Our regional training authority equips joinery schools and is replacing its worn sheet-cutting machines. We invite designs for a floor-standing, three-axis CNC router for wood, MDF, plastics and light aluminium work.

1. Supply 200 machines a year under one framework contract.
2. Machine a full 1200 x 2400 mm sheet in one setting, with at least 130 mm of vertical tool travel. Stock 100 mm thick must pass under a raised cutter.
3. Move at 7 m/min or more along and across the sheet, and at 2.5 m/min vertically.
4. Deliver 2 kW to the cutter, reach 20,000 rpm, and withstand 200 N of sideways cutting force.
5. Carry 150 kg spread over the table. Students clamp sheets and odd-shaped blanks with hand tools. Whatever a through cut damages must be cheap to renew.
6. Cut parts true to 0.3 mm per metre.
7. Work within 2.1 x 3.4 m of floor, pass a 2.1 m wide doorway, and weigh no more than 700 kg.
8. Run from one 230 V single-phase, 32 A socket with a residual-current device, drawing at most 3.5 kW.
9. Accept our existing controllers: 25-pin D-sub, 3.3 V step and direction signals, and a watchdog pulse. If the pulse fails, motion must stop. Releasing the emergency stop must start nothing.
10. Survive dusty workshops at up to 35 °C. A technician with hand tools must be able to lubricate and service it.
11. Aim for €9,000 ex works, without controller.
12. The intended maker welds frames, works sheet metal and machines parts. Its longest milling set-up is 2,440 mm, and it has no fitters to scrape or match joints by hand.

---

**What the cut and the room ask**

The sheet sets the length, the floor sets the layout, and the price rules out duplicated drives. I size for 200 N at the cutter, 150 kg on the table, and the gantry anywhere along its travel. I estimate the moving masses at 125 kg for the whole gantry, 30 kg for carriage and slide, and 10 kg for the slide.

**1. The gantry moves, not the sheet**

A moving table needs about 4.8 m for a 2.4 m sheet, and the room gives 3.4 m. The table therefore stands still and a gantry runs along it.

**2. One screw under the table**

Two driven sides would resist racking better, but need a second motor or a cross shaft. For the price I use one central ball screw. It pulls a cross tie that joins both columns through a 50 mm slot between base and table frame.

- The screw is 32 mm with a 20 mm lead, so 8 m/min needs 400 rpm. With 2,571 mm between bearings, a 28 mm root and simple supports, it whirls at about 510 rpm. A 10 mm lead would need 700 rpm even for the brief's 7 m/min, and fail.
- The price of one screw is yaw. A 200 N cut 630 mm off centre gives 126 N m. Over block pairs 146 mm apart on two rails, that is about 430 N sideways per block.
- The tie is 120 x 30 x 3 mm steel tube. At the motor's 1,270 N peak it sees 1,270 x 1.43/4 = 454 N m, or 20 MPa on 22,600 mm³.

**3. A table frame built into the legs**

The slot leaves each table girder supported only at its ends, over 2,620 mm. The girder is 50 x 110 x 4 mm tube. A plate and a short tube foot hold each end on its leg. With fixed ends, and without counting the rail pads welded to it, 750 N of spread load sags it 0.09 mm and 740 N from the gantry at mid-span adds 0.18 mm. Hinged ends would give four to five times as much.

The 20 mm rails sit on pads welded beside the girders. Their seats are milled after welding, so weld distortion is cut away. The 2,820 mm seat exceeds one milling set-up, so it takes two. The match between them needs measuring.

**4. Slots and strips hold the work**

A vacuum table seals poorly under odd blanks, and its pump competes for the 3.5 kW. Thirteen extruded aluminium planks give T-slots for M8 bolts at 100 mm pitch. Twelve PVC strips, 90 x 8 mm, lie between the slots on double-sided tape. At its lowest, a cutter set 29 mm out of its nut enters them by 7 mm and stays 1 mm above the aluminium.

**5. A beam with its screw inside**

A plain tube with the screw in front would push the spindle 43 mm further out. I use a 6063 extrusion, 170 x 112 mm, with the screw in a channel between two rails 100 mm apart. Rail seats and channel floor are milled in one clamping.

The columns narrow from 224 mm at the foot to 114 mm at the head and are hollow for cables. Sand-cast A356 gives that shape in one piece, and a handed pair of patterns suits 400 castings a year. Two dowels locate the beam on each column. One enters a reamed hole and one a slot, so pitch scatter needs no hand fitting.

**6. A short vertical slide**

The slide rides on four 15 mm blocks, only 44 mm apart vertically to save height. A 200 N fore-and-aft cut at the cutter's tip acts 247 mm below their middle: 49 N m, or about 560 N per block before the direct load. I expect this to be the softest link near the cutter. A land between the blocks stops the slide turning under a side cut.

**7. Force on each axis**

Peak thrust is 2π x 0.9 x torque/lead. Required force allows 1 m/s² on Y and X. Friction and the inertia of screw and rotor come out of the margin.

| Axis | Screw | Motor | Peak | Rated at rapid | Required |
|---|---|---|---|---|---|
| Y | 32 x 20 | 4.5 N m | 1,270 N | 700 N | 200 + 125 = 325 N |
| X | 25 x 10 | 3.2 N m | 1,800 N | 680 N | 200 + 30 = 230 N |
| Z | 16 x 5 | 3.2 N m | 3,600 N | 1,700 N | 200 + 98 = 298 N |

Open-loop steppers cover this for less than servos. Angular-contact pairs take the thrust, the far bearings float, and the 8 N m couplings exceed every motor's torque. Unpowered, the slide's 98 N asks 0.07 N m of its screw. I expect detent and drag to hold it, without a brake. A sinking cutter could injure a hand below it, so this must be tested on an oiled, run-in screw; if the slide creeps, the Z motor needs a brake and the head a taller hood.

**8. Spindle, electrics and lines**

The bought spindle is 80 mm across, water-cooled, 2.2 kW and 24,000 rpm, with an ER20 collet. An air-cooled one would blow dust about the cut. Water costs an outside pump, two hoses and a switched outlet.

Without a hood the cutter would throw its dust into the room and at the Y rails. A 16 mm aluminium plate, pinched round the spindle's case, therefore carries a 75 mm spigot for the workshop's hose and a skirt of 90 mm bristles. At the lowest cut they end 3 mm above the strips and bend over the sheet. The plate reaches only 60 mm behind the spindle's axis, because the raised hood passes the head's front at 66 mm. One screw frees it to go 14 mm down for shallow cuts, or 36 mm up to reach the collet nut. The hose must hang from above, so that its weight stays off the slide.

The electrics fill one side bay behind a foam-sealed door. A fan pushes filtered air in, so leaks run outward. The interface board is to pass step and enable signals only while the watchdog pulses come and the stop is released.

Cables and hoses to the head run through a chain under the table, the tie, the right column and the beam. A second chain leads to the head.

**Making 200 a year**

- Base: S235 tube, sawn, drilled in jigs and welded. Thin walls take rivet nuts instead of threads.
- Planks, beam and Z base: extruded, because their long sections repeat. Milling is kept to seats, slots and cable ways.
- Covers: DC01 sheet, laser-cut or punched, folded, and welded where corners close.
- Slide, saddle, dust hood, plates and housings: milled from aluminium or steel, with bores and seats finished to size.
- Bought: rails, screws, motors, bearings, spindle, chains, bellows, hood brush and switchgear.

**Assembly and service**

1. Weld, mill and coat the frame with its seats masked. Fit the wired backplate and door.
2. Fit Y rails, blocks, screw and motor. Slide in the tie.
3. Add columns and beam. Square the gantry, then tighten the Y block screws last.
4. Lay cables and hoses while columns and table are open. Add covers, planks and strips.
5. Build up X, then Z, the head, the dust hood and the spindle that goes through it.
6. Plug in the Z motor through the hood hatch and connect the spindle at its top, then test earth and water leaks.

Through a rear hatch a hand reaches the Y coupling and chain, and the Y nut once the gantry is at the rear. Oil nipples are reached from outside. Strips peel off to be renewed.

**Check against the brief**

1. Volume: the processes suit 200 a year; capacity is to be confirmed.
2. Reach: met. Travel is 1,260 mm across, 2,427 mm over the strips and 150 mm vertically. A raised cutter, 29 mm out of its nut, clears the strips by 143 mm. A centred sheet overhangs the outer strips by 5 mm a side.
3. Speed: met by the drive ratings, 8 m/min on X and Y and 3 m/min on Z.
4. Cutter: 0.88 N m gives 2.2 kW at 24,000 rpm, and 2 kW from about 21,700 rpm up, met. Thrust covers 200 N; stiffness at the cutter is to be tested.
5. Table: 150 kg sags the girders 0.09 mm and the cross bearers up to 0.23 mm more, met. With the gantry's load the girders see about 12 MPa, against 235 MPa at yield: met. Renewable strips, met. M8 clamps hold a full sheet at its ends and along one side; to clamp both sides, an outer slot must move out by over 8 mm.
6. Accuracy: to be tested. Yaw, the short Z block spacing and the two-part rail seats are the risks. The rolled screws must be ordered to class 7, which allows 0.17 mm per metre; class 10 would allow 0.7 mm.
7. Size: met without the guard, at about 1,882 x 3,065 mm over louvres and stop button. The doorway leaves 218 mm to spare. Mass is estimated at 620 kg: 306 kg of welded steel, 90 kg of planks and strips, 125 kg of gantry and about 100 kg of covers, Y drive and electrics. That leaves 80 kg for the guard.
8. Supply: 22 A expected at full cut. The inverter takes 2,200/(0.85 x 0.96) = 2.7 kW, leaving 0.8 kW for the rest. At the spindle's peak torque the inverter alone would pass 3.5 kW, so its current limit is set to the spindle's rated 8 A, which holds it to those 2.7 kW. Total power is to be tested. So is the earth leakage of filter, inverter and shielded cables, which must not trip the residual-current device.
9. Controls: the socket, contactor and a bare interface board are in the model. The board's circuit for 3.3 V signals and watchdog has to be designed, then tested. Releasing the stop leaves the contactor open until start is pressed. The unpowered spindle coasts after a stop, so the guard's gates must stay locked until it stands still.
10. Lubrication from outside: met. Dust, heat and service access: to be tested. The cabinet runs about 15 K warmer than the room, so up to 50 °C; its units must be rated for full load at that, or the fan enlarged. Bellows cover X and Z, but the Y rails rely on wipers. How much the dust hood catches is to be tested on a workshop's extraction. There is no perimeter guard; the machine must be supplied with one, with interlocked gates. The guard's fit on the 2.1 x 3.4 m floor, reach to the stop button, mass and price have to be worked out.
11. Price: not costed; this must be done, guard included, before release. One Y screw, open-loop steppers, sawn tube and extrusions serve it.
12. Maker: long seats need two set-ups; dowel slots, faced pads and a picked shim avoid hand fitting.

The model that follows does not yet have the locking guard, the interface board's circuit or a Z brake. I will not release it until the guard and the circuit are in, the price is worked out and the unpowered slide has been shown to stay up with the dust hood fitted.

design.py (build123d, millimetres) builds the pieces and their assembly, and ends with product, the parts list, where each made piece names the folder of its shop programs. Its other words: bodies: what moves as one, the first standing still; joins: how the copies of a body hold; joints: a tree, each at 0 in the pose drawn; after: joints that move first; holds_by: the pair that keeps a setting, or hand, or load; stops: copies that meet at the end of a range; couples: gears, screws, belts and cables; cables: drawn only; order: each copy with the way it comes from, and how far; show: about six seconds of the product at work; slings: cloth or cord fast to two bodies; carries: the load of its use; yearly: how many are made in a year; spec: the ratings, loads, sizes and flows of such a product; drives: what moves each axis; tools: tool points with their payload; unit: two parts of one bought reducer or screw. Part 1 of 5:

FILE: design.py
"""Three-axis gantry router for 1200 x 2400 mm sheets: welded tube base, slotted table, three ball screws, water-cooled spindle."""

import functools
import math
from collections import namedtuple
from types import SimpleNamespace

from build123d import *


# ---------------------------------------------------------------- sizes

# Base
BASE_W, BASE_L, BASE_H = 1420, 2820, 570
LEG, LEG_WALL, LEG_R = 100, 3, 6
TUBE, TUBE_WALL, TUBE_R = 80, 2.5, 4
SILL_Z, LINTEL_Z = 165, BASE_H - TUBE / 2
SIDE_X, LEG_X = (BASE_W - TUBE) / 2, (BASE_W - LEG) / 2
MID_Y = BASE_L / 2
BAY_W, BAY_H, BAY_Z = (BASE_L - 2 * LEG - 2 * TUBE) / 3, LINTEL_Z - SILL_Z - TUBE, (SILL_Z + LINTEL_Z) / 2
BAY_Y = [MID_Y + k * (BAY_W + TUBE) for k in (-1, 0, 1)]
POST_Y = [MID_Y + k * (BAY_W + TUBE) / 2 for k in (-1, 1)]
SIDE_L, END_L, CROSS_L = BASE_L - 2 * LEG, BASE_W - 2 * LEG, BASE_W - 2 * TUBE
FOOT_T, FOOT_THREAD, TUBE_CAP_T, VENT = 16, 16, 3, 7

# Table frame and table
RISER_W, RISER_T, RISER_H = 120, 20, 50
LEDGE_Z = BASE_H + RISER_H
PAD_W, PAD_T = 70, 25
PAD_X = (BASE_W - PAD_W) / 2
SEAT_DEEP = 3  # both rail seats are milled on the welded frame, each with a shoulder on its inner side
# One set-up mills 2440 at most, so a pad is two lengths, butt-welded between two rail screws and ground flush
PAD_JOINT = 30
PAD_SPANS = {"Long rail pad": (-BASE_L / 2, PAD_JOINT), "Short rail pad": (PAD_JOINT, BASE_L / 2)}
GIRDER_W, GIRDER_H, GIRDER_WALL, GIRDER_R = 50, 110, 4, 6
GIRDER_FOOT_L = LEG - RISER_T
GIRDER_X, TABLE_Z = BASE_W / 2 - PAD_W - GIRDER_W / 2, LEDGE_Z + GIRDER_H
BEARER_W, BEARER_H, BEARER_PITCH = 60, 40, 430
BEARER_L, BEARER_Z = 2 * GIRDER_X - GIRDER_W, TABLE_Z - BEARER_H / 2
BEARER_Y = [BEARER_W / 2 + k * BEARER_PITCH for k in range(7)] + [BASE_L - BEARER_W / 2]
DRIVE_PAD_W, DRIVE_PAD_T, IDLE_PAD_L, DRIVE_PAD_Z = 120, 10, 50, TABLE_Z - BEARER_H - 1  # faced with the rail seats, clear of the bearers
DRIVE_PAD_L = BEARER_Y[-1] - BEARER_Y[-2] - BEARER_W
PLANKS, PLANK_W, PLANK_T, PLANK_L, PLANK_Y, PLANK_WALL, PLANK_GAP = 13, 100, 20, 2905, -5, 2, 0.2
SLOT_W, SLOT_LIP, CHAMBER_W, CHAMBER_H, SLOT_FLOOR = 10, 4, 17, 9, 3.5  # T-slot for M8 bolts
PLANK_HOLE = 6.6  # room for the M5 screws over the length of the table
PLANK_X = [(k - (PLANKS - 1) / 2) * PLANK_W for k in range(PLANKS)]
STRIP_W, STRIP_T, STRIP_L, STRIP_Y = PLANK_W - SLOT_W, 8, 2540, 40

# Panels, covers and door
THIN, SHEET, PANEL_LIP, PANEL_GAP, PANEL_PITCH, PANEL_INSET = 1.2, 1.5, 25, 1, 600, 15
EDGE_BREAK = 0.3  # cut edges of covers, planks and rail pads, which are too large for the tumbler, are brushed before the coat
PANEL_PLAY, PANEL_WASHER = 2, (16, 5.5, 2.5)  # a panel stands on the sill; rubber washers fill its play under the lintel
HATCH, HOOD_HATCH, HATCH_LAP = (560, 190), (112, 88), 20  # service openings in the rear panel and the hood
NOSE_W, NOSE_TOP, NOSE_BROW, NOSE_Y, NOSE_Z, NOSE_CHIN, NOSE_FOOT = 1412, 729, -108, -156, 572, 155, 115
NOSE_LINE = [(-SHEET, NOSE_FOOT), (-SHEET, NOSE_CHIN), (NOSE_Y, NOSE_Z), (NOSE_BROW, NOSE_TOP), (0, NOSE_TOP)]
CHEEK_FLANGE, CHEEK_FOOT, CHEEK_SCREW_X, COVER_SCREW_Z = 45, 185, 680, 134
BUTTON_X, BUTTON_Z, BUTTON_HOLE, BUTTON_THREAD, LEGEND_D, LEGEND_T = (-587, -512), 652, 22.3, 22, 50, 1  # 22 mm panel holes, IEC 60947-5-1
OUTLET_X, UNION_X, PORT_Z, UNION_THREAD = -562, (-474, -417), 225, 14
OUTLET_CUT, OUTLET_BODY, OUTLET_PITCH, OUTLET_T = (32.6, 24.8), (32, 24.2, 24), 42, 3  # IEC 60320 sheet F, for the water pump
BOOT, BOOT_WALL, BOOT_GRIP, BOOT_TIE = (8, 44), 1.5, 0.1, (4.8, 1.2)
INLET_AT, INLET_FLANGE, INLET_PITCH, INLET_T, INLET_CASE = (-560, 405), 75, 60, 5, (55, 60)  # IEC 60309, 32 A
REAR_COVER_W, REAR_COVER_D, REAR_COVER_Z, REAR_COVER_LIP = 1160, 76, (565, 695), 30
DSUB_CUT, DSUB_PITCH, DSUB_AT = (42.5, 11.5), 47, (-480, 300)  # DB25 control link
DOOR_PROUD, DOOR_GAP, DOOR_LIP, DOOR_OPEN = 4, 2, 20, 134
DOOR_W, DOOR_H, DOOR_X = BAY_W - 2 * DOOR_GAP, BAY_H - 2 * DOOR_GAP, -BASE_W / 2 - DOOR_PROUD
HINGE_PITCH, HINGE_W, HINGE_LEAF, HINGE_R, HINGE_HOLES = 590, 50, 25, 5, (30, 17)
LOCK_PITCH, LOCK_Z, LOCK_THREAD, LOCK_FLATS, LOCK_TURN = 350, 458, 19, 16, 90
CAM_W, CAM_T, CAM_REACH, CAM_RAMP = 28, 3, 26, (20, 1.6)
HANDLE_PITCH, HANDLE_Z, HANDLE_H, HANDLE_BAR = 120, 455, 40, 16
KEEPER, KEEPER_T = 15, 3
SEAL_W, SEAL_T, SEAL_GAP = 10, 3, 2  # the shut door squeezes the foam by a third
LOCK_L = DOOR_LIP + SEAL_GAP + KEEPER_T

# Electrical box
BOX_D, BOX_LAP, BACKPLATE_L, BACKPLATE_H, BACKPLATE_T, STANDOFF = 190, 20, 780, 250, 6, 10
BOX_X = TUBE - BASE_W / 2 + BOX_D
FAN, FAN_T, FAN_PITCH, FAN_AT, INTAKE_T, GUARD_WIRE = 120, 25, 105, (-543, 410), 10, 1.6
GLAND_HOLE, GLAND_PORT, GLAND_AT = 50, 9.2, (-545, 262)
GLAND_PORTS = [(15 * math.cos(math.radians(40 * k)), 15 * math.sin(math.radians(40 * k))) for k in range(9)] + [(0, 0)]
CORD_D, CORD_THREAD, CORD_AT = 12, 20, (-590, 318)
CLIP_X, CLIP_FOOT, LEAD_HOLE = (-480, -500), 5, 12
GRILLE_SLOT, GRILLE_PITCH, EARTH_WASHER = (100, 8), 12, (10, 5.3, 0.6)
BOARD_L, BOARD_W, BOARD_T, BOARD_HOLE, BOARD_AT, BOARD_SPACER, HEADER_H = 100, 150, 1.6, 3.2, (-310, 20), 10, 9
BOARD_HOLES = [(x, y) for x in (-44, 44) for y in (-69, 0, 69)]
BOARD_PLUGS = {"24 V": (42, -52), "Fan": (20, -67), "Stop": (0, -67), "Inverter": (42, -16), "Link": (-38, 35),
               "Y driver": (42, 54), "X driver": (42, 35), "Z driver": (42, 16), "Y switch": (-42, -46), "X switch": (-42, -30), "Z switch": (-42, -14)}
DRIVER, DRIVER_X = (48, 132, 97), (-220, -160, -100)
INVERTER, INVERTER_X = (125, 170, 150), 5
MOTOR_SUPPLY, MOTOR_SUPPLY_X = (50, 215, 115), 110
FILTER, FILTER_AT = (58, 70, 45), (330, -72)
EAR, EAR_T = 12, 2
DIN_W, DIN_H, DIN_T, DIN_L, DIN_AT = 35, 7.5, 1, 240, (260, 45)  # top-hat rail, IEC 60715
DIN_UNITS = {"Breaker": (348, (36, 82, 70)), "Branch breaker": (318, (18, 82, 70)), "Contactor": (283, (45, 76, 85)), "Logic supply": (232, (40, 90, 100)),
             "Terminal block": (182, (56, 56, 42))}
EARTH_AT, COVER_EARTH_AT, REAR_EARTH_AT, FRAME_BOND_AT, TIE_BOND_X = (215, -100), (-684, 400), (-480, 405), (-662, 210), -450
BAR_AT, BAR_L, BAR_T, BAR_WAYS = (215, -60), 110, 9, [10 * k - 35 for k in range(8)]

# Profile rails and their blocks
RAIL_20 = SimpleNamespace(w=20, h=17.5, screw=5, hole=6, sink=9.5, grip=9, block_w=44, block_h=30, under=4.6, body=50.5, block_l=77.5, holes=(32, 36), thread=6, port=30.25)
RAIL_15 = SimpleNamespace(w=15, h=12.5, screw=4, hole=4.5, sink=7.5, grip=7.2, block_w=34, block_h=24, under=4.5, body=23.1, block_l=40.1, holes=(26, 0), thread=6, port=14.8)
RAIL_PITCH, RAIL_PLAY, NIPPLE_DROP = 60, 0.05, 6

# Gantry
Y_RANGE, Y_RAIL_X, Y_RAIL_L, Y_BLOCK_PITCH = (-600, 1855), 671, 2800, 146
GANTRY_Y, Y_SEAT = 780, LEDGE_Z + PAD_T - SEAT_DEEP
PAD_SHOULDER = Y_RAIL_X - RAIL_20.w / 2 - PAD_X
COLUMN_X, COLUMN_T, COLUMN_WALL, COLUMN_Z, COLUMN_HEAD = 715, 75, 9, 575, 25
COLUMN_L, COLUMN_TOP_L, COLUMN_KNEE, COLUMN_NECK, COLUMN_CORNER, COLUMN_DRAFT = 224, 114, 768, 877, (24, 45), 1
LAND_IN, LAND_Z, TIE_LAND_Z, RECESS_L, COLUMN_STOCK = 48, (697, 729), 608, 188, 4
PLATE_W, PLATE_T, PLATE_H, PLATE_L, UPSTAND_L, PLATE_RECESS, PLATE_GAP = 90, 20, 60, 226, 186, 21, 0.5
PLATE_Z = Y_SEAT + RAIL_20.block_h
TIE_W, TIE_H, TIE_WALL, TIE_R, TIE_END_L, TIE_END_H, TIE_END_T, TIE_SCREW_Y = 120, 30, 3, 5, 176, 40, 8, 74
TIE_Z, NUT_PAD_T, SHIM_T = COLUMN_Z + TIE_H / 2, 10, 1
BEAM_L, BEAM_D, BEAM_H, BEAM_Y, BEAM_Z = 1640, 112, 170, 834, 1012
BEAM_FOOT = BEAM_Z - BEAM_H / 2
BEAM_TOP, BEAM_SEAT, BEAM_FLOOR, CHANNEL_H = BEAM_H / 2 - 2, -9, 34, 72  # from the screw's axis
BEAM_THICK, BEAM_WALL, BEAM_WEB, BEAM_LUMP, ACCESS = 10, 5, 8, 8, 18
RISER_SLOT, RISER_SLOT_R, RISER_SLOT_X, RISER_SLOT_Y = (50, 21), 8.5, 754.5, 866.5  # cable way up the right column
EXIT_SLOT, EXIT_AT, TIE_SLOT, TIE_SLOT_AT, WINDOW_R = (150, 26), (125, -55), (90, 66), (-370, 0, -TIE_H / 2), 10  # cable ways
END_T, END_CABLE, STRIP_LIP, STRIP_PITCH = 12, (27.5, -62.5, 14), 10, 312
CAP_X, CAP_L, CAP_CORNER, CAP_PLAY = 816, 120, (20, 22), 0.4
CAP_H, CAP_D = BEAM_H + 2 * SHEET + CAP_PLAY, BEAM_D + CAP_PLAY
LOUVRE, CAP_LOUVRES, HEAD_LOUVRES = (70, 10, 5), [22 - 19 * k for k in range(4)], [1188 + 22 * k for k in range(4)]

# Carriage and head
X_RANGE, X_RAIL_Z, X_RAIL_L, X_BLOCK_PITCH = (-610, 650), 50, 1480, 82
HEAD_X, HEAD_W, HEAD_FRONT, HEAD_BACK, HEAD_FOOT, HEAD_TOP = -20, 165, 678, 772, 926, 1322
HOOD_BROW, HOOD_BACK, HOOD_KNEE, HOOD_FOOT, HOOD_TAB, WINDOW_W, WINDOW_TOP, LOUVRE_Y = 852, 948, 1222, 1152, 27, 144, 1204, 842
HEAD_LINE = [(HEAD_FRONT, HEAD_FOOT), (HEAD_FRONT, HEAD_TOP), (HOOD_BROW, HEAD_TOP), (HOOD_BACK, HOOD_KNEE), (HOOD_BACK, HOOD_FOOT)]
CONDUIT_D, CONDUIT_Y, CONDUIT_HOLE = 30, 795, 38
SADDLE_W, SADDLE_H, SADDLE_T = 144, 146, BEAM_Y + BEAM_SEAT - RAIL_20.block_h - HEAD_BACK
Z_BASE_W, Z_BASE_L, Z_WEB, Z_RIB, Z_SEAT, DECK_D, DECK_T = 161, 286, 15, 20, 711, 92, 12
Z_SHOULDER, Z_STEP, Z_HEEL = 2.5, 9, (10, 40, 31)  # beside rails and blocks; for the lower bellows; of the thrust housing: thick, long, screws
Z_BASE_FOOT = HEAD_FOOT + DECK_T
Z_BASE_TOP = Z_BASE_FOOT + Z_BASE_L
# The lowest 7 mm of Z take the cutter through the sheet into the facing strips, which are wear parts; it stays 1 mm above the planks.
Z_RANGE, Z_RAIL_X, Z_RAIL_L, Z_BLOCK_PITCH, Z_SCREW_Y = (-35, 115), 52, 280, 44, 726
SLIDE_W, SLIDE_H, SLIDE_T, SLIDE_Z = 142, 100, 15, 1033
SLIDE_BACK = Z_SEAT - RAIL_15.block_h
MOUNT_W, MOUNT_H, MOUNT_T, MOUNT_HOLES = 124, 145, 17, (100, (1069, 1022))
MOUNT_BACK = SLIDE_BACK - SLIDE_T
CLAMP_W, CLAMP_H, CLAMP_Z, CLAMP_SPLIT, CLAMP_GAP, CLAMP_FRONT, CLAMP_HOLES = 110, 66, 972, 587, 1, 565, (94, 42)
CLAMP_FOOT_HOLES = (72, CLAMP_HOLES[1])
SPINDLE_D, SPINDLE_L, SPINDLE_Y, SPINDLE_Z = 80, 213, 612, 870  # 80 x 213 water-cooled spindle
SPINDLE_NOSE, SHAFT_D, SHAFT_OUT, COLLET_NUT, CUTTER_D, CUTTER_L, CUTTER_OUT = (58, 14), 25, 34.5, (34, 21), 4, 55, 29
COLLET_D, COLLET_L, COLLET_OUT, COLLET_NOSE, COLLET_TAPER = 20, 31.5, 6.5, (15, 3), 8  # ER20 to DIN 6499, with an M25 x 1.5 nut
PLUG_AT, HOSE_AT = (0, -20), ((-24, 12), (24, 12))
# Dust hood: width, length and corners; its back edge, height and port from the spindle's axis and foot. Its back passes the head's front when the slide is up
DUST_HOOD, DUST_T, DUST_BACK, DUST_Z, DUST_PORT_Y = (124, 206, 30), 16, 60, 16, -96
DUST_SPIGOT, DUST_LEDGE, DUST_SLIT, DUST_PINCH = (75, 69, 45), 4, 2, (50, 10)
BRUSH_T, BRUSH_INSET, BRUSH_GRIP, BRUSH_OUT = 5, 2, 4, 90  # at the lowest Z the bristles end 3 mm above the facing strips

# Bellows and drag chains
PLEAT_T, X_PLEATS, X_BELLOWS, X_FRAMES = 0.2, 50, ((-54, -32), (-74, 80)), (10.5, 5)
Z_BELLOWS_W, Z_BELLOWS_Y, Z_TAB = 146, (681, 697.5), (28.5, 10, 15, 5)
Z_STEP_Y = Z_BELLOWS_Y[1] + 1.5 - Z_SCREW_Y
# Length, pleats and fixed frame; at the buffers a pleat still has 2.9 mm above and 2.3 mm below
UPPER_BELLOWS, LOWER_BELLOWS = (Z_BASE_TOP - SLIDE_Z - SLIDE_H / 2, 7, 4), (SLIDE_Z - SLIDE_H / 2 - Z_BASE_FOOT + Z_STEP, 6, 3)
CHAIN_PITCH, CHAIN_H, CHAIN_W, CHAIN_R, CHAIN_INSIDE, CHAIN_PLATE, CHAIN_END, CHAIN_LANE, PIVOT_D = 50, 38, 51, 78, (43, 28), 1.6, 40, 10, 18
X_CHAIN = SimpleNamespace(links=20, upper=425, at=(37, 920, 1182))
TRAY_T, X_TRAY_X, X_TRAY_W, TRAY_LIP, Y_TRAY_Y, Y_TRAY_W, HANGER_T, HANGER_W, HANGER_FOOT = 2, (90, 810), 62, 28, (930, 2790), 104, 3, 70, 60
Y_CHAIN = SimpleNamespace(links=30, upper=928, at=(-380, 857, SILL_Z + TUBE / 2 + TRAY_T + CHAIN_H / 2 + 2 * CHAIN_R))

# Stepper motors (NEMA 34), couplings and ball-screw drives
MOTOR, MOTOR_FLANGE, MOTOR_PITCH, PILOT, MOTOR_SHAFT, PLUG_H = 86, 10, 69.6, (73, 1.6), (14, 30), 16
COUPLING_D, COUPLING_L, COUPLING_HUB, COUPLING_GAP, HUB_SCREWS, PINCH_X, SET_SCREW_L, SHAFT_FLAT = 39, 44, 14, 13, (21, 50), 12.5, 10, 1
COVER_T, Y_MOTOR_PLATE, LEAD_IN = 4, (100, 15), 0.5
NIP, FLOAT = 0.4, 1  # a thrust pair stands proud of its bore, so that the cover clamps it; an idle bearing floats clear of its lip
CIRCLIPS = {10: (9.6, 1), 20: (19, 1.2), 25: (23.9, 1.2)}  # groove and thickness by shaft, DIN 471
SWITCH, SWITCH_HOLES, BARREL_D, BARREL_L = (18, 36), (10.5, 11), 8, 30  # block and barrel proximity switches
# Each target passes across its switch's face, so running into a buffer cannot crush the switch. The barrels are set by their threads.
Y_SWITCH_AT, X_SWITCH_Y, Z_SWITCH_Y, Z_LEAD_X, SENSE_GAP, HOME_AHEAD = (-647, 676), 14, 735, 72, 1, 10
Bearing = namedtuple("Bearing", "name bore outside width ring")
Y_DRIVE = SimpleNamespace(
    name="Y", d=32, lead=20, stub=14, fine=1.5, fixed=Bearing("7005", 25, 47, 12, 32), idle=Bearing("6005", 25, 47, 12, 32), locknut=(38, 10.5),
    lip=8, wide=90, foot=44, crown=31, bolt=(8, 75, 70), cover=(5, 16, 42), buffer=(50, 35, 10), motor_l=130,
    nut_d=50, nut_l=80, flange=(80, 62, 12), nut_screw=(8, 25, 65), turn=-90, seat=(100, 55, 30 - SHIM_T, 31), travel=Y_RANGE[1] - Y_RANGE[0], ahead=Y_RANGE[1])
X_DRIVE = SimpleNamespace(
    name="X", d=25, lead=10, stub=14, fine=1, fixed=Bearing("7004", 20, 42, 12, 27), idle=Bearing("6004", 20, 42, 12, 27), locknut=(32, 9.6),
    lip=8, wide=70, foot=BEAM_FLOOR, crown=28, bolt=(6, 65, 56), cover=(4, 12, 37), buffer=(40, 28, 55), motor_l=94,  # squeezed, the buffers still keep the blocks off the housings
    nut_d=40, nut_l=70, flange=(62, 48, 12), nut_screw=(6, 25, 51), turn=0, seat=(52, 50, 39, 26), travel=X_RANGE[1] - X_RANGE[0], ahead=-X_RANGE[0])
Z_DRIVE = SimpleNamespace(
    name="Z", d=16, lead=5, stub=10, fine=1, fixed=Bearing("7001", 12, 28, 8, 17), idle=Bearing("6000", 10, 26, 8, 15.1), locknut=(21, 7.6),
    lip=4, wide=66, foot=31, crown=21, bolt=(6, 55, 50), cover=(3, 10, 26), buffer=(28, 18, 6), motor_l=80,
    nut_d=28, nut_l=42, flange=(48, 40, 10), nut_screw=(5, 20, 38), turn=0, seat=(44, 32, 39 - Z_SHOULDER, 20), travel=Z_RANGE[1] - Z_RANGE[0], ahead=Z_RANGE[1])
DRIVES = (Y_DRIVE, X_DRIVE, Z_DRIVE)
Y_NUT_Y, Z_NUT_Z = 750, 1000

# Oil ways. Each Y block has its nipple, and a tube leads from a nipple on the right column to the Y nut. On X and Z one nipple on the
# right of the head feeds a groove, from which five jets meter the oil to the four blocks and the nut; the faces round the groove take flange sealant.
OIL_D, GROOVE, JET, NIPPLE_THREAD, BULKHEAD_THREAD, OIL_GUN_HOLE = 3.3, (3, 1.5), (4, 4), 6, 8, 20
OIL_TUBE_D, OIL_TUBE_X, OIL_TUBE_Z, X_NIPPLE_Y, GALLERY_L, FEED_IN, Z_BYPASS_X = 4, 100, TIE_Z + 6, 745, 15, 11, 57

# Metric screws: pitch, tap drill, clearance hole, counterbore, cap head, button head (across, high), hexagon socket
Metric = namedtuple("Metric", "pitch drill clear sink cap button socket")
METRIC = {3: Metric(0.5, 2.5, 3.4, 6.5, 5.5, (5.7, 1.65), 2.5), 4: Metric(0.7, 3.3, 4.5, 8, 7, (7.6, 2.2), 3), 5: Metric(0.8, 4.2, 5.5, 9.5, 8.5, (9.5, 2.75), 4),
          6: Metric(1, 5, 6.6, 11, 10, (10.5, 3.3), 5), 8: Metric(1.25, 6.8, 9, 14.5, 13, None, 6), 10: Metric(1.5, 8.5, 11, 17.5, 16, None, 8)}
NUTS = {3: (5.5, 2.4), 5: (8, 4.7)}
SUNK_HEAD, DOWEL_D, DOWEL_L, DOWEL_DEEP, STANDOFF_D = 2.24, 6, 16, 10, 7.1
DOWEL_SLOT = (8, DOWEL_D + 0.03)  # long and wide: the second dowel of each pair slides in it
CLINCH = {4: (5.4, 0.9, 7.9, 2), 6: (8.7, 0.9, 11, 4)}  # shank and its length, body and its height
RIVET_HOLE, RIVET_HEAD, RIVET_BULB, RIVET_L = 7, 7.8, (9, 1), 10  # M5 blind rivet nut with a small countersunk head, as set
CAP, BUTTON, SUNK = "ISO4762", "ISO7380", "ISO10642"

# ---------------------------------------------------------------- where things stand

UP, DOWN, RIGHT, LEFT, REAR, FRONT = (Vector(v) for v in ((0, 0, 1), (0, 0, -1), (1, 0, 0), (-1, 0, 0), (0, 1, 0), (0, -1, 0)))
BOTH = (1, -1)
HANG, STAND = (Align.CENTER, Align.CENTER, Align.MAX), (Align.CENTER, Align.CENTER, Align.MIN)
HALF_TURN, HOME = Rot(0, 0, 180), Location()


def facing(point, way, across=None):
    return Location(Plane(point, x_dir=across, z_dir=way))


def seats(way, points, frame=HOME):
    return [frame * facing(p, way) for p in points]


def mirrored(way, points):
    """Seats on the right, then their mirror images on the left."""
    return seats(way, points) + seats((-way.X, way.Y, way.Z), [(-x, y, z) for x, y, z in points])


def grid(w, h, z=0):
    """The corners of a w x h pattern; a pair if one of them is 0."""
    return [(x, y, z) for x in sorted({-w / 2, w / 2}) for y in sorted({-h / 2, h / 2})]


def on_facet(line, facet, x, z):
    """A place on the outside of one facet of a folded cover, z outward."""
    (y0, z0), (y1, z1) = line[facet:facet + 2]
    return facing((x, y0 + (y1 - y0) * (z - z0) / (z1 - z0), z), (0, z0 - z1, y1 - y0), RIGHT)


def lay_out(a, nut, toward, away, motor_face):
    """A drive's frame: origin at the screw's fixed shoulder, z toward the motor, y away from the feet of the bearing housings."""
    reach = a.nut_l / 2 + a.ahead + a.buffer[2] + a.lip
    origin = Vector(nut) + toward * reach
    a.toward, a.away, a.frame = toward, away, facing(origin, toward, away.cross(toward))
    a.length = a.travel + a.nut_l + 2 * (a.buffer[2] + a.lip)
    a.nut_at, a.motor_at = -reach - a.nut_l / 2, motor_face - origin.dot(toward)
    a.seat_at = a.nut_at + a.flange[2] + a.seat[1] / 2
    a.idle_end = a.frame * Pos(0, 0, -a.length) * Rot(0, 180, 0)


Y_SCREW_Z = DRIVE_PAD_Z - Y_DRIVE.foot
lay_out(Y_DRIVE, (0, Y_NUT_Y, Y_SCREW_Z), REAR, DOWN, BASE_L - BEARER_W)
lay_out(X_DRIVE, (HEAD_X, BEAM_Y, BEAM_Z), LEFT, FRONT, BEAM_L / 2 + END_T)
lay_out(Z_DRIVE, (HEAD_X, Z_SCREW_Y, Z_NUT_Z), UP, FRONT, Z_BASE_TOP + DECK_T)

BEAM, HEAD = Pos(0, BEAM_Y, BEAM_Z), Pos(HEAD_X, 0, 0)
DOOR = facing((DOOR_X, BAY_Y[0], BAY_Z), LEFT, FRONT)
BOX = facing((BOX_X, BAY_Y[0], BAY_Z), LEFT, FRONT)
PANEL = BOX * Pos(0, 0, STANDOFF + BACKPLATE_T)
SPINDLE = Pos(HEAD_X, SPINDLE_Y, SPINDLE_Z)
HINGES = [facing((DOOR_X - HINGE_R, BAY_Y[0] + s * HINGE_PITCH / 2, BAY_Z - BAY_H / 2), LEFT, FRONT) for s in BOTH]
LOCKS = [facing((DOOR_X, BAY_Y[0] + s * LOCK_PITCH / 2, LOCK_Z), LEFT, FRONT) for s in BOTH]
BUTTONS = [on_facet(NOSE_LINE, 2, x, BUTTON_Z) for x in BUTTON_X]
UNIONS = [on_facet(NOSE_LINE, 1, x, PORT_Z) for x in UNION_X]
Y_BLOCKS = [facing((s * Y_RAIL_X, GANTRY_Y + k * Y_BLOCK_PITCH / 2, Y_SEAT), UP, RIGHT * k) for s in BOTH for k in (-1, 1)]
X_BLOCKS = [BEAM * facing((HEAD_X + k * X_BLOCK_PITCH / 2, BEAM_SEAT, s * X_RAIL_Z), FRONT, UP * k) for s in BOTH for k in (-1, 1)]
Z_BLOCKS = [HEAD * facing((s * Z_RAIL_X, Z_SEAT, SLIDE_Z + k * Z_BLOCK_PITCH / 2), FRONT, LEFT) for s in BOTH for k in (-1, 1)]
CAPS = [BEAM * Pos(s * CAP_X, CAP_PLAY / 2, -CAP_PLAY / 2) for s in BOTH]
X_HOME = HEAD_X + X_RANGE[1] + X_DRIVE.nut_l / 2 - X_DRIVE.flange[2] - HOME_AHEAD
Z_HOME = Z_NUT_Z + Z_RANGE[1] + Z_DRIVE.nut_l / 2 - HOME_AHEAD
X_TRAY_Z = X_CHAIN.at[2] - 2 * CHAIN_R - CHAIN_H / 2
KEEPER_X, BAY_SILL, BAY_TOP = DOOR_X + DOOR_LIP + SEAL_GAP, BAY_Z - BAY_H / 2, BAY_Z + BAY_H / 2
BOX_ENDS = {s: BAY_Y[0] + s * BAY_W / 2 for s in BOTH}
Y_NUT_AT, X_NUT_AT, Z_NUT_AT = ((a.frame * Pos(0, 0, a.seat_at)).position for a in DRIVES)
X_PORTS, Z_PORTS = ([(place * Pos(0, r.port, 0)).position for place in blocks] + [nut] for blocks, r, nut in ((X_BLOCKS, RAIL_20, X_NUT_AT), (Z_BLOCKS, RAIL_15, Z_NUT_AT)))

AT = {
    "Leg": [Pos(s * LEG_X, y, 0) * turn for y, turn in ((LEG / 2, HOME), (BASE_L - LEG / 2, HALF_TURN)) for s in BOTH],
    "Side member": [Pos(SIDE_X, MID_Y, SILL_Z), Pos(SIDE_X, MID_Y, LINTEL_Z) * Rot(180, 0, 0)],
    "Door sill": [Pos(-SIDE_X, MID_Y, SILL_Z)],
    "Door lintel": [Pos(-SIDE_X, MID_Y, LINTEL_Z)],
    "Post": [Pos(s * SIDE_X, y, BAY_Z) * turn for s, turn in zip(BOTH, (HOME, HALF_TURN)) for y in POST_Y],
    "Front member": [Pos(0, TUBE / 2, z) for z in (SILL_Z, LINTEL_Z)],
    "Rear sill": [Pos(0, BASE_L - TUBE / 2, SILL_Z)],
    "Rear lintel": [Pos(0, BASE_L - TUBE / 2, LINTEL_Z)],
    "Cross member": [Pos(0, y, SILL_Z) for y in POST_Y],
    "Door keeper": [Pos(KEEPER_X, BAY_Y[0], BAY_TOP) * Rot(180, 0, 0), Pos(KEEPER_X, BAY_Y[0], BAY_SILL)],
    "Door jamb": [Pos(KEEPER_X, y, BAY_Z) * Rot(90 * s, 0, 0) for s, y in BOX_ENDS.items()],
    "Door seal": [facing((KEEPER_X, BAY_Y[0], BAY_Z), LEFT, FRONT)],
    "Riser": [Pos(s * (BASE_W - RISER_W) / 2, y, BASE_H + RISER_H / 2) * turn for y in (RISER_T / 2, BASE_L - RISER_T / 2) for s, turn in zip(BOTH, (HOME, HALF_TURN))],
    "Girder foot": [Pos(s * GIRDER_X, y, BASE_H + RISER_H / 2) for y in (LEG - GIRDER_FOOT_L / 2, BASE_L - LEG + GIRDER_FOOT_L / 2) for s in BOTH],
    "Right girder": [Pos(GIRDER_X, MID_Y, LEDGE_Z + GIRDER_H / 2)],
    "Left girder": [Pos(-GIRDER_X, MID_Y, LEDGE_Z + GIRDER_H / 2)],
    "Girder cap": [facing((s * GIRDER_X, BASE_L, LEDGE_Z + GIRDER_H / 2), REAR, RIGHT) for s in BOTH],
    **{name: [Pos(s * PAD_X, MID_Y, LEDGE_Z) * turn for s, turn in zip(BOTH, (HOME, HALF_TURN))] for name in PAD_SPANS},
    "Bearer": [Pos(0, y, BEARER_Z) for y in BEARER_Y[:-1]],
    "Rear bearer": [Pos(0, BEARER_Y[-1], BEARER_Z)],
    "Drive pad": [Pos(0, BASE_L - BEARER_W - DRIVE_PAD_L / 2, DRIVE_PAD_Z)],
    "Idle pad": [Pos(0, BEARER_W + IDLE_PAD_L / 2, DRIVE_PAD_Z)],
    "Table plank": [Pos(x, PLANK_Y, TABLE_Z) for x in PLANK_X],
    "Facing strip": [Pos(x + PLANK_W / 2, STRIP_Y, TABLE_Z + PLANK_T) for x in PLANK_X[:-1]],
    "Side panel": [facing((s * BASE_W / 2, y, BAY_Z), (-s, 0, 0), (0, -s, 0)) for s, bays in ((1, BAY_Y), (-1, BAY_Y[1:])) for y in bays],
    "Rear panel": [facing((0, BASE_L, BAY_Z), FRONT, RIGHT)],
    "Rear hatch": [facing((0, BASE_L, BAY_Z), REAR, RIGHT)],
    "Mains inlet": [facing((INLET_AT[0], BASE_L, INLET_AT[1]), REAR, LEFT)],
    "Control socket": [facing((DSUB_AT[0], BASE_L, DSUB_AT[1]), REAR, LEFT)],
    "Rear cover": [facing((0, BASE_L + REAR_COVER_D, sum(REAR_COVER_Z) / 2), FRONT, RIGHT)],
    "Front cover": [HOME],
    "Right cheek": [Pos(NOSE_W / 2, 0, 0)],
    "Left cheek": [Pos(-NOSE_W / 2, 0, 0)],
    "Legend ring": BUTTONS, "Button nut": [b * Pos(0, 0, -SHEET) for b in BUTTONS],
    "Start button": BUTTONS[:1], "Start cap": BUTTONS[:1], "Stop button": BUTTONS[1:], "Stop mushroom": BUTTONS[1:],
    **{name: [on_facet(NOSE_LINE, 1, OUTLET_X, PORT_Z)] for name in ("Pump outlet", "Outlet boot", "Boot clamp")},
    "Hose union": UNIONS, "Union nut": [u * Pos(0, 0, -SHEET) for u in UNIONS],
    "Door": [DOOR], "Frame leaf": HINGES, "Door leaf": HINGES,
    "Handle": [DOOR * Pos(0, HANDLE_Z - BAY_Z, 0)],
    "Lock barrel": LOCKS, "Lock plug": LOCKS, "Lock nut": [k * Pos(0, 0, -THIN) for k in LOCKS], "Lock cam": [k * Pos(0, 0, -LOCK_L) for k in LOCKS],
    "Electrical box": [BOX], "Backplate": [PANEL],
    "Box end": [BOX * Pos(x, 0, 0) for x in (-BAY_W / 2, BAY_W / 2 - THIN)],
    "Box standoff": [BOX * Pos(p) for p in grid(BACKPLATE_L - 30, BACKPLATE_H - 40)],
    "Box gland": [facing((GLAND_AT[0], y, GLAND_AT[1]), (0, s, 0), RIGHT) for s, y in BOX_ENDS.items()],
    "Cord gland": [facing((CORD_AT[0], y, CORD_AT[1]), (0, s, 0), RIGHT) for s, y in BOX_ENDS.items()],
    "Dust filter": [facing((FAN_AT[0], BOX_ENDS[-1] + THIN, FAN_AT[1]), REAR, RIGHT)],
    "Intake filter": [facing((FAN_AT[0], BOX_ENDS[1] - THIN, FAN_AT[1]), FRONT, RIGHT)],
    "Cable clip": [Pos(x, POST_Y[1], BAY_SILL) for x in CLIP_X], "Cord clip": [Pos(CORD_AT[0], POST_Y[1], BAY_SILL)],
    "Stepper driver": [PANEL * Pos(x, 0) for x in DRIVER_X],
    "Inverter": [PANEL * Pos(INVERTER_X, 0)], "Motor supply": [PANEL * Pos(MOTOR_SUPPLY_X, 0)], "Mains filter": [PANEL * Pos(*FILTER_AT)],
    "DIN rail": [PANEL * Pos(*DIN_AT)], "Earth bar": [PANEL * Pos(*BAR_AT)],
    **{name: [PANEL * Pos(x, DIN_AT[1], DIN_H)] for name, (x, _) in DIN_UNITS.items()},
    "Board spacer": [PANEL * Pos(*BOARD_AT) * Pos(p) for p in BOARD_HOLES],
    "Interface board": [PANEL * Pos(*BOARD_AT, BOARD_SPACER)],
    "Earth stud": [PANEL * Pos(*EARTH_AT, -BACKPLATE_T), DOOR * facing((-DOOR_W / 2, -90, -DOOR_LIP / 2 - 2), RIGHT), facing((COVER_EARTH_AT[0], 0, COVER_EARTH_AT[1]), FRONT),
                   facing((REAR_EARTH_AT[0], BASE_L, REAR_EARTH_AT[1]), FRONT)],
    "Y rail": [facing((s * Y_RAIL_X, MID_Y, Y_SEAT), UP, RIGHT) for s in BOTH],
    "Y block": Y_BLOCKS,
    "Y nipple": [place * facing((0, RAIL_20.block_l / 2, RAIL_20.block_h - NIPPLE_DROP), REAR) for place in Y_BLOCKS],
    "Y oil fitting": [facing(Y_NUT_AT + RIGHT * Y_DRIVE.seat[0] / 2, RIGHT)],
    "Column nipple": [facing((COLUMN_X + COLUMN_T, Y_NUT_AT.Y, OIL_TUBE_Z), RIGHT)],
    "Y motor plate": [Y_DRIVE.frame * Pos(0, 0, Y_DRIVE.motor_at)],
    "Y tray": [Pos(Y_CHAIN.at[0], sum(Y_TRAY_Y) / 2, SILL_Z + TUBE / 2)],
    "Y chain": [Pos(Y_CHAIN.at) * Rot(0, 0, 90)],
    "Chain hanger": [Pos(Y_CHAIN.at[0], GANTRY_Y + TIE_W / 2, Y_CHAIN.at[2] + CHAIN_H / 2)],
    "Cross tie": [Pos(0, GANTRY_Y, TIE_Z)], "Edge trim": [Pos(0, GANTRY_Y, TIE_Z) * facing(TIE_SLOT_AT, DOWN, RIGHT)],
    "Tie end": [facing((s * COLUMN_X, GANTRY_Y, COLUMN_Z + TIE_END_H / 2), (-s, 0, 0), (0, -s, 0)) for s in BOTH],
    "Nut pad": [Pos(0, Y_NUT_AT.Y, COLUMN_Z + TIE_H)], "Nut shim": [Pos(0, Y_NUT_AT.Y, COLUMN_Z + TIE_H + NUT_PAD_T)],
    "Right column": [Pos(COLUMN_X, GANTRY_Y, 0)], "Left column": [Pos(-COLUMN_X, GANTRY_Y, 0)],
    "Right column cover": [Pos(COLUMN_X - THIN, GANTRY_Y, 0)], "Left column cover": [Pos(-COLUMN_X, GANTRY_Y, 0)],
    "Column grommet": seats(RIGHT, [(THIN - COLUMN_X, GANTRY_Y, LAND_Z[1] + 24)]),
    "Block plate": [Pos(s * (COLUMN_X + PLATE_RECESS), GANTRY_Y, PLATE_Z) * turn for s, turn in zip(BOTH, (HOME, HALF_TURN))],
    "Y switch": [Pos(*Y_SWITCH_AT, PLATE_Z + PLATE_T)],
    "Beam": [BEAM], "Top strip": [BEAM],
    "Beam end plate": [BEAM * Pos(x, 0, 0) for x in (BEAM_L / 2, -BEAM_L / 2 - END_T)],
    "Cap shell": [CAPS[0], CAPS[1] * HALF_TURN],
    "Cap face": [c * Pos(0, -CAP_D / 2, 0) * Rot(0, turn, 0) for c, turn in zip(CAPS, (0, 180))],
    "Cap back": [c * Pos(0, CAP_D / 2 + SHEET, 0) * Rot(0, turn, 0) for c, turn in zip(CAPS, (0, 180))],
    "X rail": [BEAM * facing((0, BEAM_SEAT, s * X_RAIL_Z), FRONT, UP) for s in BOTH],
    "X block": X_BLOCKS,
    "X switch": [BEAM * facing((X_HOME, X_SWITCH_Y, -X_DRIVE.seat[0] / 2 - SENSE_GAP), DOWN)],
    "X tray": [Pos(sum(X_TRAY_X) / 2, BEAM_Y + BEAM_D / 2, X_TRAY_Z)],
    "X chain": [Pos(X_CHAIN.at)],
    "Right bellows": [BEAM * Pos(HEAD_X + SADDLE_W / 2, 0, 0)], "Left bellows": [BEAM * Pos(HEAD_X - SADDLE_W / 2, 0, 0)],
    "Saddle": [Pos(HEAD_X, HEAD_BACK, BEAM_Z)],
    "X jet": seats(FRONT, [(port.X, HEAD_BACK, port.Z) for port in X_PORTS]),
    "X nipple": [HEAD * facing((Z_RAIL_X + Z_RIB / 2, X_NIPPLE_Y, BEAM_Z), RIGHT)],
    "Z base": [Pos(HEAD_X, HEAD_BACK, Z_BASE_FOOT)],
    "Z foot plate": [Pos(HEAD_X, Z_SCREW_Y, HEAD_FOOT)], "Z motor plate": [Pos(HEAD_X, Z_SCREW_Y, Z_BASE_TOP)],
    "Z rail": [HEAD * facing((s * Z_RAIL_X, Z_SEAT, Z_BASE_FOOT + Z_BASE_L / 2), FRONT, RIGHT) for s in BOTH],
    "Z block": Z_BLOCKS,
    "Z switch": [HEAD * facing((Z_DRIVE.seat[0] / 2 + SENSE_GAP, Z_SWITCH_Y, Z_HOME), RIGHT)],
    "Head shell": [HEAD], "Hood floor": [HEAD], "Right head side": [HEAD * Pos(HEAD_W / 2 - SHEET, 0, 0)], "Left head side": [HEAD * Pos(SHEET - HEAD_W / 2, 0, 0)],
    "Head grommet": [Pos(HEAD_X, CONDUIT_Y, HEAD_TOP)],
    "Hood hatch": [on_facet(HEAD_LINE, 2, HEAD_X, (HEAD_TOP + HOOD_KNEE) / 2)],
    "Slide": [Pos(HEAD_X, SLIDE_BACK, SLIDE_Z)],
    "Z jet": seats(FRONT, [(port.X, MOUNT_BACK, port.Z) for port in Z_PORTS]),
    "Z nipple": [HEAD * facing((MOUNT_W / 2, MOUNT_BACK - MOUNT_T / 2, Z_PORTS[1].Z), RIGHT)],
    "Upper bellows": [Pos(HEAD_X, SLIDE_BACK, SLIDE_Z + SLIDE_H / 2)], "Lower bellows": [Pos(HEAD_X, SLIDE_BACK, SLIDE_Z - SLIDE_H / 2) * Rot(0, 180, 0)],
    "Mount plate": [Pos(HEAD_X, MOUNT_BACK, SLIDE_Z + (SLIDE_H - MOUNT_H) / 2)],
    "Spindle clamp": [Pos(HEAD_X, SPINDLE_Y, CLAMP_Z)], "Clamp cap": [Pos(HEAD_X, SPINDLE_Y, CLAMP_Z)],
    "Spindle": [SPINDLE], "Spindle shaft": [SPINDLE],
    "Dust hood": [SPINDLE * Pos(0, 0, DUST_Z)], "Dust brush": [SPINDLE * Pos(0, 0, DUST_Z)], "Dust spigot": [SPINDLE * Pos(0, DUST_PORT_Y, DUST_Z + DUST_LEDGE)],
    **{name: [SPINDLE * Pos(0, 0, -SHAFT_OUT - SPINDLE_NOSE[1])] for name in ("Collet", "Collet nut", "Cutter")},
}
AT["Foot plate"] = AT["Leg"]
AT["Leg cap"] = [leg * Pos(0, 0, BASE_H - TUBE_CAP_T) for leg in AT["Leg"]]
AT["Earth washer"] = [stud * Pos(0, 0, t) for stud, t in zip(AT["Earth stud"], (BACKPLATE_T, THIN, SHEET, THIN))]
AT["Earth nut"] = [washer * Pos(0, 0, EARTH_WASHER[2]) for washer in AT["Earth washer"]]
AT["Fan"] = [AT["Intake filter"][0] * Pos(0, 0, INTAKE_T)]
AT["Fan guard"] = [AT["Fan"][0] * Pos(0, 0, FAN_T)]
AT["Gland nut"] = [gland * Pos(0, 0, -THIN) for gland in AT["Cord gland"]]
AT["Switch nut"] = [BEAM * Pos(X_HOME, X_SWITCH_Y, -CHANNEL_H / 2), HEAD * facing((Z_RAIL_X - Z_RIB / 2, Z_SWITCH_Y, Z_HOME), LEFT)]
AT.update({f"{axis} chain end": AT[f"{axis} chain"] for axis in "YX"})
AT.update({f"{side} bellows frame": AT[f"{side} bellows"] for side in ("Right", "Left", "Upper", "Lower")})
for a in DRIVES:
    motor, stack = a.frame * Pos(0, 0, a.motor_at), 2 * a.fixed.width
    turn = Rot(0, 0, a.turn)  # on Y the nut's oil hole and the coupling's screws face the side
    AT.update({f"{a.name} {part}": places for part, places in {
        "ball screw": [a.frame * turn], "ball nut": [a.frame * Pos(0, 0, a.nut_at) * turn], "nut housing": [a.frame * Pos(0, 0, a.seat_at)],
        "fixed housing": [a.frame], "bearing cover": [a.frame * Pos(0, 0, stack)], "locknut": [a.frame * Pos(0, 0, stack)],
        "thrust inner ring": [a.frame * Pos(0, 0, k * a.fixed.width) for k in (0, 1)], "thrust outer ring": [a.frame * Pos(0, 0, k * a.fixed.width) for k in (0, 1)],
        "idle housing": [a.idle_end], "idle inner ring": [a.idle_end], "idle outer ring": [a.idle_end], "circlip": [a.idle_end * Pos(0, 0, a.idle.width)],
        "buffer": [end * Pos(0, 0, -a.lip - a.buffer[2]) for end in (a.frame, a.idle_end)],
        "coupling": [motor * turn], "set screw": [motor * turn * facing((0, d / 2 - SHAFT_FLAT + SET_SCREW_L, -z), REAR) for z, d in zip(HUB_SCREWS, (MOTOR_SHAFT[0], a.stub))],
        "motor": [motor], "rotor": [motor * turn]}.items()})

# ---------------------------------------------------------------- screws

# A series of like screws. Its seats lie on the face where the thread begins, z toward the head; grip is what lies under the head.
# All but the screws of covers, earth leads, the dust hood and the spindle clamp go in with medium threadlocker.
Series = namedtuple("Series", "head size length grip seats")


def rail_holes(length):
    count = int(length // RAIL_PITCH) + 1
    return [(0, (k - (count - 1) / 2) * RAIL_PITCH, 0) for k in range(count)]


def on_each(name, points, way=UP):
    return [seat for place in AT[name] for seat in seats(way, points, place)]


def hatch_holes(name, opening, t):
    return on_each(name, grid(opening[0] + HATCH_LAP, opening[1] + HATCH_LAP, -t))


def chain_holes(chain, moving, z):
    """The two screws of a chain's end link, on its face at z from the link's middle."""
    x, level = (0, 0) if moving else (2 * chain.upper + math.pi * CHAIN_R - chain.links * CHAIN_PITCH, -2 * CHAIN_R)
    return [(round(x), s * CHAIN_W / 4, level + z) for s in BOTH]


COLUMN_MID = COLUMN_X + COLUMN_T / 2
PANELS = AT["Side panel"] + AT["Rear panel"]
PANEL_SEATS = {way: [seat for place in PANELS for seat in seats((0, way, 0), [(s * PANEL_PITCH / 2, -way * BAY_H / 2, PANEL_INSET) for s in BOTH], place)] for way in BOTH}
HEEL_Y, HEEL_Z = -Z_DRIVE.foot, Z_HEEL[2]
DECK_HOLES = [(HEAD_X + s * Z_RAIL_X, y) for s in BOTH for y in (Z_SEAT + 24, HEAD_BACK - 10)]
SCREWS = {
    "Panel screw": Series(BUTTON, 5, 12, THIN, PANEL_SEATS[1]),
    "Panel top screw": Series(BUTTON, 5, 12, THIN + PANEL_PLAY, PANEL_SEATS[-1]),
    "Rear hatch screw": Series(BUTTON, 4, 8, 2 * THIN, hatch_holes("Rear hatch", HATCH, THIN)),
    "Cover screw": Series(BUTTON, 5, 12, SHEET, mirrored(FRONT, [(LEG_X, 0, COVER_SCREW_Z)])),
    "Middle cover screw": Series(BUTTON, 5, 12, SHEET, seats(FRONT, [(0, 0, COVER_SCREW_Z)])),
    "Cheek screw": Series(CAP, 6, 30, RISER_T + SHEET, mirrored(REAR, [(CHEEK_SCREW_X, -SHEET, BASE_H + RISER_H / 2)])),
    "Rear cover screw": Series(BUTTON, 5, 12, THIN, mirrored(REAR, [(450, BASE_L, z + s * REAR_COVER_LIP * 0.6) for z, s in zip(REAR_COVER_Z, (-1, 1))])),
    "Outlet screw": Series(BUTTON, 3, 10, OUTLET_T + SHEET, on_each("Pump outlet", grid(OUTLET_PITCH, 0, -SHEET))),
    "Inlet screw": Series(BUTTON, 5, 16, INLET_T + THIN, on_each("Mains inlet", grid(INLET_PITCH, INLET_PITCH, -THIN))),
    "Socket screw": Series(BUTTON, 3, 8, 1 + THIN, on_each("Control socket", grid(DSUB_PITCH, 0, -THIN))),
    "Plank screw": Series(BUTTON, 5, 16, SLOT_FLOOR, seats(UP, [(x, y, TABLE_Z) for x in PLANK_X[1:-1] for y in BEARER_Y])),
    "Edge plank screw": Series(BUTTON, 5, 10, SLOT_FLOOR, mirrored(UP, [(PLANK_X[-1], y, TABLE_Z) for y in BEARER_Y])),
    "Sill hinge screw": Series(BUTTON, 5, 20, HINGE_R + DOOR_PROUD, on_each("Frame leaf", [(s * HINGE_HOLES[0] / 2, -HINGE_HOLES[1], -HINGE_R - DOOR_PROUD) for s in BOTH])),
    "Door hinge screw": Series(BUTTON, 5, 12, HINGE_R + THIN, on_each("Door leaf", [(s * HINGE_HOLES[0] / 2, HINGE_HOLES[1], -HINGE_R - THIN) for s in BOTH])),
    "Handle screw": Series(BUTTON, 6, 12, THIN, on_each("Handle", grid(HANDLE_PITCH, 0), DOWN)),
    "Cam screw": Series(BUTTON, 5, 8, CAM_T, on_each("Lock cam", [(0, 0, 0)], DOWN)),
    "Backplate screw": Series(BUTTON, 5, 12, BACKPLATE_T, on_each("Box standoff", [(0, 0, STANDOFF)])),
    "Fan screw": Series(BUTTON, 4, 20, THIN + INTAKE_T, on_each("Fan", grid(FAN_PITCH, FAN_PITCH), DOWN)),
    "Guard screw": Series(BUTTON, 4, 12, GUARD_WIRE, on_each("Fan guard", grid(FAN_PITCH, FAN_PITCH))),
    "Frame earth screw": Series(BUTTON, 5, 10, EARTH_WASHER[2], seats(UP, [(*FRAME_BOND_AT, BAY_SILL)])),
    "Tie earth screw": Series(BUTTON, 5, 10, EARTH_WASHER[2], seats(REAR, [(TIE_BOND_X, GANTRY_Y + TIE_W / 2, TIE_Z)])),
    "Unit screw": Series(BUTTON, 4, 8, EAR_T, [seat for name, size in (("Stepper driver", DRIVER), ("Inverter", INVERTER), ("Motor supply", MOTOR_SUPPLY), ("Mains filter", FILTER))
                                               for seat in on_each(name, grid(0, size[1] + EAR + 2))]),
    "DIN rail screw": Series(BUTTON, 4, 8, DIN_T, on_each("DIN rail", grid(DIN_L - 14, 0))),
    "Earth bar screw": Series(BUTTON, 4, 16, BAR_T, on_each("Earth bar", grid(BAR_L - 14, 0))),
    "Board screw": Series(BUTTON, 3, 6, BOARD_T, on_each("Board spacer", [(0, 0, BOARD_SPACER)])),
    "Y rail screw": Series(CAP, 5, 20, RAIL_20.grip, on_each("Y rail", rail_holes(Y_RAIL_L))),
    "Y block screw": Series(CAP, 5, 20, PLATE_T - 5.5, on_each("Y block", grid(*RAIL_20.holes, RAIL_20.block_h))),
    "Y plate screw": Series(CAP, 8, 25, DRIVE_PAD_T, on_each("Y motor plate", [(s * 15, -Y_DRIVE.foot, -Y_MOTOR_PLATE[1] / 2) for s in BOTH], FRONT)),
    "Y seat screw": Series(CAP, 8, 60, SHIM_T + sum(Y_DRIVE.seat[2:]) - 9, on_each("Nut pad", grid(78, 30, NUT_PAD_T))),
    "Y target screw": Series(CAP, 5, 10, 0, seats(LEFT, [(-GIRDER_X - GIRDER_W / 2, Y_SWITCH_AT[1] + Y_RANGE[0] + HOME_AHEAD, PLATE_Z + PLATE_T + SWITCH[0] / 2)])),
    "Y switch screw": Series(CAP, 3, 25, SWITCH[0], on_each("Y switch", [(-SWITCH_HOLES[1] - 14, s * SWITCH_HOLES[0] / 2, 0) for s in BOTH])),
    "Y tray screw": Series(BUTTON, 5, 12, TRAY_T, seats(UP, [(Y_CHAIN.at[0] + s * 37, y, BAY_SILL) for y in POST_Y + [BASE_L - TUBE / 2 - 10] for s in BOTH])),
    "Hanger screw": Series(BUTTON, 5, 12, HANGER_T, seats(REAR, [(Y_CHAIN.at[0] + s * 22, GANTRY_Y + TIE_W / 2, TIE_Z) for s in BOTH])),
    "Y chain screw": Series(BUTTON, 4, 6, TRAY_T, on_each("Y chain", chain_holes(Y_CHAIN, False, -CHAIN_H / 2), DOWN)),
    "Hanger chain screw": Series(BUTTON, 4, 8, HANGER_T, on_each("Y chain", chain_holes(Y_CHAIN, True, CHAIN_H / 2))),
    "Tie screw": Series(CAP, 10, 25, TIE_END_T, mirrored(LEFT, [(COLUMN_X, GANTRY_Y + s * TIE_SCREW_Y, TIE_Z + 4) for s in BOTH])),
    "Column screw": Series(CAP, 8, 25, PLATE_T - 9, mirrored(LEFT, [(COLUMN_X + PLATE_RECESS, GANTRY_Y + s * y, sum(LAND_Z) / 2) for s in BOTH for y in (59, 81)])),

    "Column cover screw": Series(BUTTON, 4, 8, THIN, mirrored(LEFT, [(COLUMN_X, GANTRY_Y + y, z) for y, z in ((-103, 760), (103, 760), (14, 914), (100, 914))])),
    "Beam front screw": Series(SUNK, 10, 30, BEAM_THICK, mirrored(UP, [(COLUMN_MID + s * 19, BEAM_Y - 34, BEAM_FOOT) for s in BOTH])),
    "Beam rear screw": Series(CAP, 10, 30, BEAM_THICK, mirrored(UP, [(COLUMN_MID + s * 19, BEAM_Y + 11, BEAM_FOOT) for s in BOTH])),
    "End plate screw": Series(CAP, 5, 25, END_T, mirrored(RIGHT, [(BEAM_L / 2, BEAM_Y + y, BEAM_Z + s * z) for y, z in ((BEAM_SEAT + 5, 66), (49, 76)) for s in BOTH])),
    "Top strip screw": Series(CAP, 5, 10, SHEET, mirrored(UP, [((k + 0.5) * STRIP_PITCH, BEAM_Y + BEAM_SEAT + 5, BEAM_Z + BEAM_TOP) for k in range(3)])),
    "Cap screw": Series(CAP, 5, 10, SHEET, mirrored(UP, [((BEAM_L + END_T) / 2, BEAM_Y + CAP_PLAY / 2, BEAM_Z + BEAM_H / 2)])
                        + mirrored(FRONT, [((BEAM_L + END_T) / 2, BEAM_Y - BEAM_D / 2, BEAM_Z - CAP_PLAY / 2)])),
    "X rail screw": Series(CAP, 5, 20, RAIL_20.grip, on_each("X rail", rail_holes(X_RAIL_L))),
    "X block screw": Series(CAP, 5, 20, SADDLE_T - 8.5, on_each("X block", grid(*RAIL_20.holes, RAIL_20.block_h))),
    "X seat screw": Series(CAP, 6, 25, SADDLE_T - 7, on_each("X nut housing", [(x, X_DRIVE.seat[2], z) for x, z, _ in grid(30, 30)], REAR)),
    "X tray screw": Series(BUTTON, 5, 8, TRAY_T, on_each("X tray", [(k * 310, 0, -TRAY_LIP + 10) for k in (-1, 0, 1)], REAR)),
    "X chain screw": Series(BUTTON, 4, 6, TRAY_T, on_each("X chain", chain_holes(X_CHAIN, False, -CHAIN_H / 2), DOWN)),
    "Hood chain screw": Series(BUTTON, 4, 12, SHEET, on_each("X chain", chain_holes(X_CHAIN, True, HOOD_FOOT + SHEET - X_CHAIN.at[2]), DOWN)),
    "Bellows end screw": Series(CAP, 4, 16, END_T, mirrored(RIGHT, [(BEAM_L / 2, BEAM_Y - 44, BEAM_Z + s * 60) for s in BOTH])),
    "Bellows head screw": Series(CAP, 4, 25, Z_WEB, seats(FRONT, [(HEAD_X + x, HEAD_BACK, BEAM_Z + z) for x, z, _ in grid(SADDLE_W + 9, 110)])),
    "Z base screw": Series(CAP, 8, 25, Z_WEB - 8.5, seats(FRONT, [(HEAD_X + x, HEAD_BACK, BEAM_Z + z) for x, z, _ in grid(60, 2 * X_RAIL_Z)])),
    "Z foot screw": Series(CAP, 6, 16, DECK_T - 6.5, seats(DOWN, [(x, y, Z_BASE_FOOT) for x, y in DECK_HOLES])),
    "Z deck screw": Series(CAP, 6, 25, DECK_T, seats(UP, [(x, y, Z_BASE_TOP) for x, y in DECK_HOLES])),
    "Z rail screw": Series(CAP, 4, 16, RAIL_15.grip, on_each("Z rail", rail_holes(Z_RAIL_L))),
    "Z block screw": Series(CAP, 4, 16, SLIDE_T - 4.5, on_each("Z block", grid(*RAIL_15.holes, RAIL_15.block_h))),
    "Z seat screw": Series(CAP, 5, 20, SLIDE_T + Z_SHOULDER - 8, on_each("Z nut housing", [(x, Z_DRIVE.seat[2], z) for x, z, _ in grid(26, 16)], REAR)),
    "Bellows tab screw": Series(CAP, 3, 16, SLIDE_T + Z_SHOULDER - 6, seats(FRONT, [(HEAD_X + x, SLIDE_BACK + Z_SHOULDER, SLIDE_Z + z) for x, z, _ in grid(2 * Z_TAB[0], SLIDE_H - 18)])),
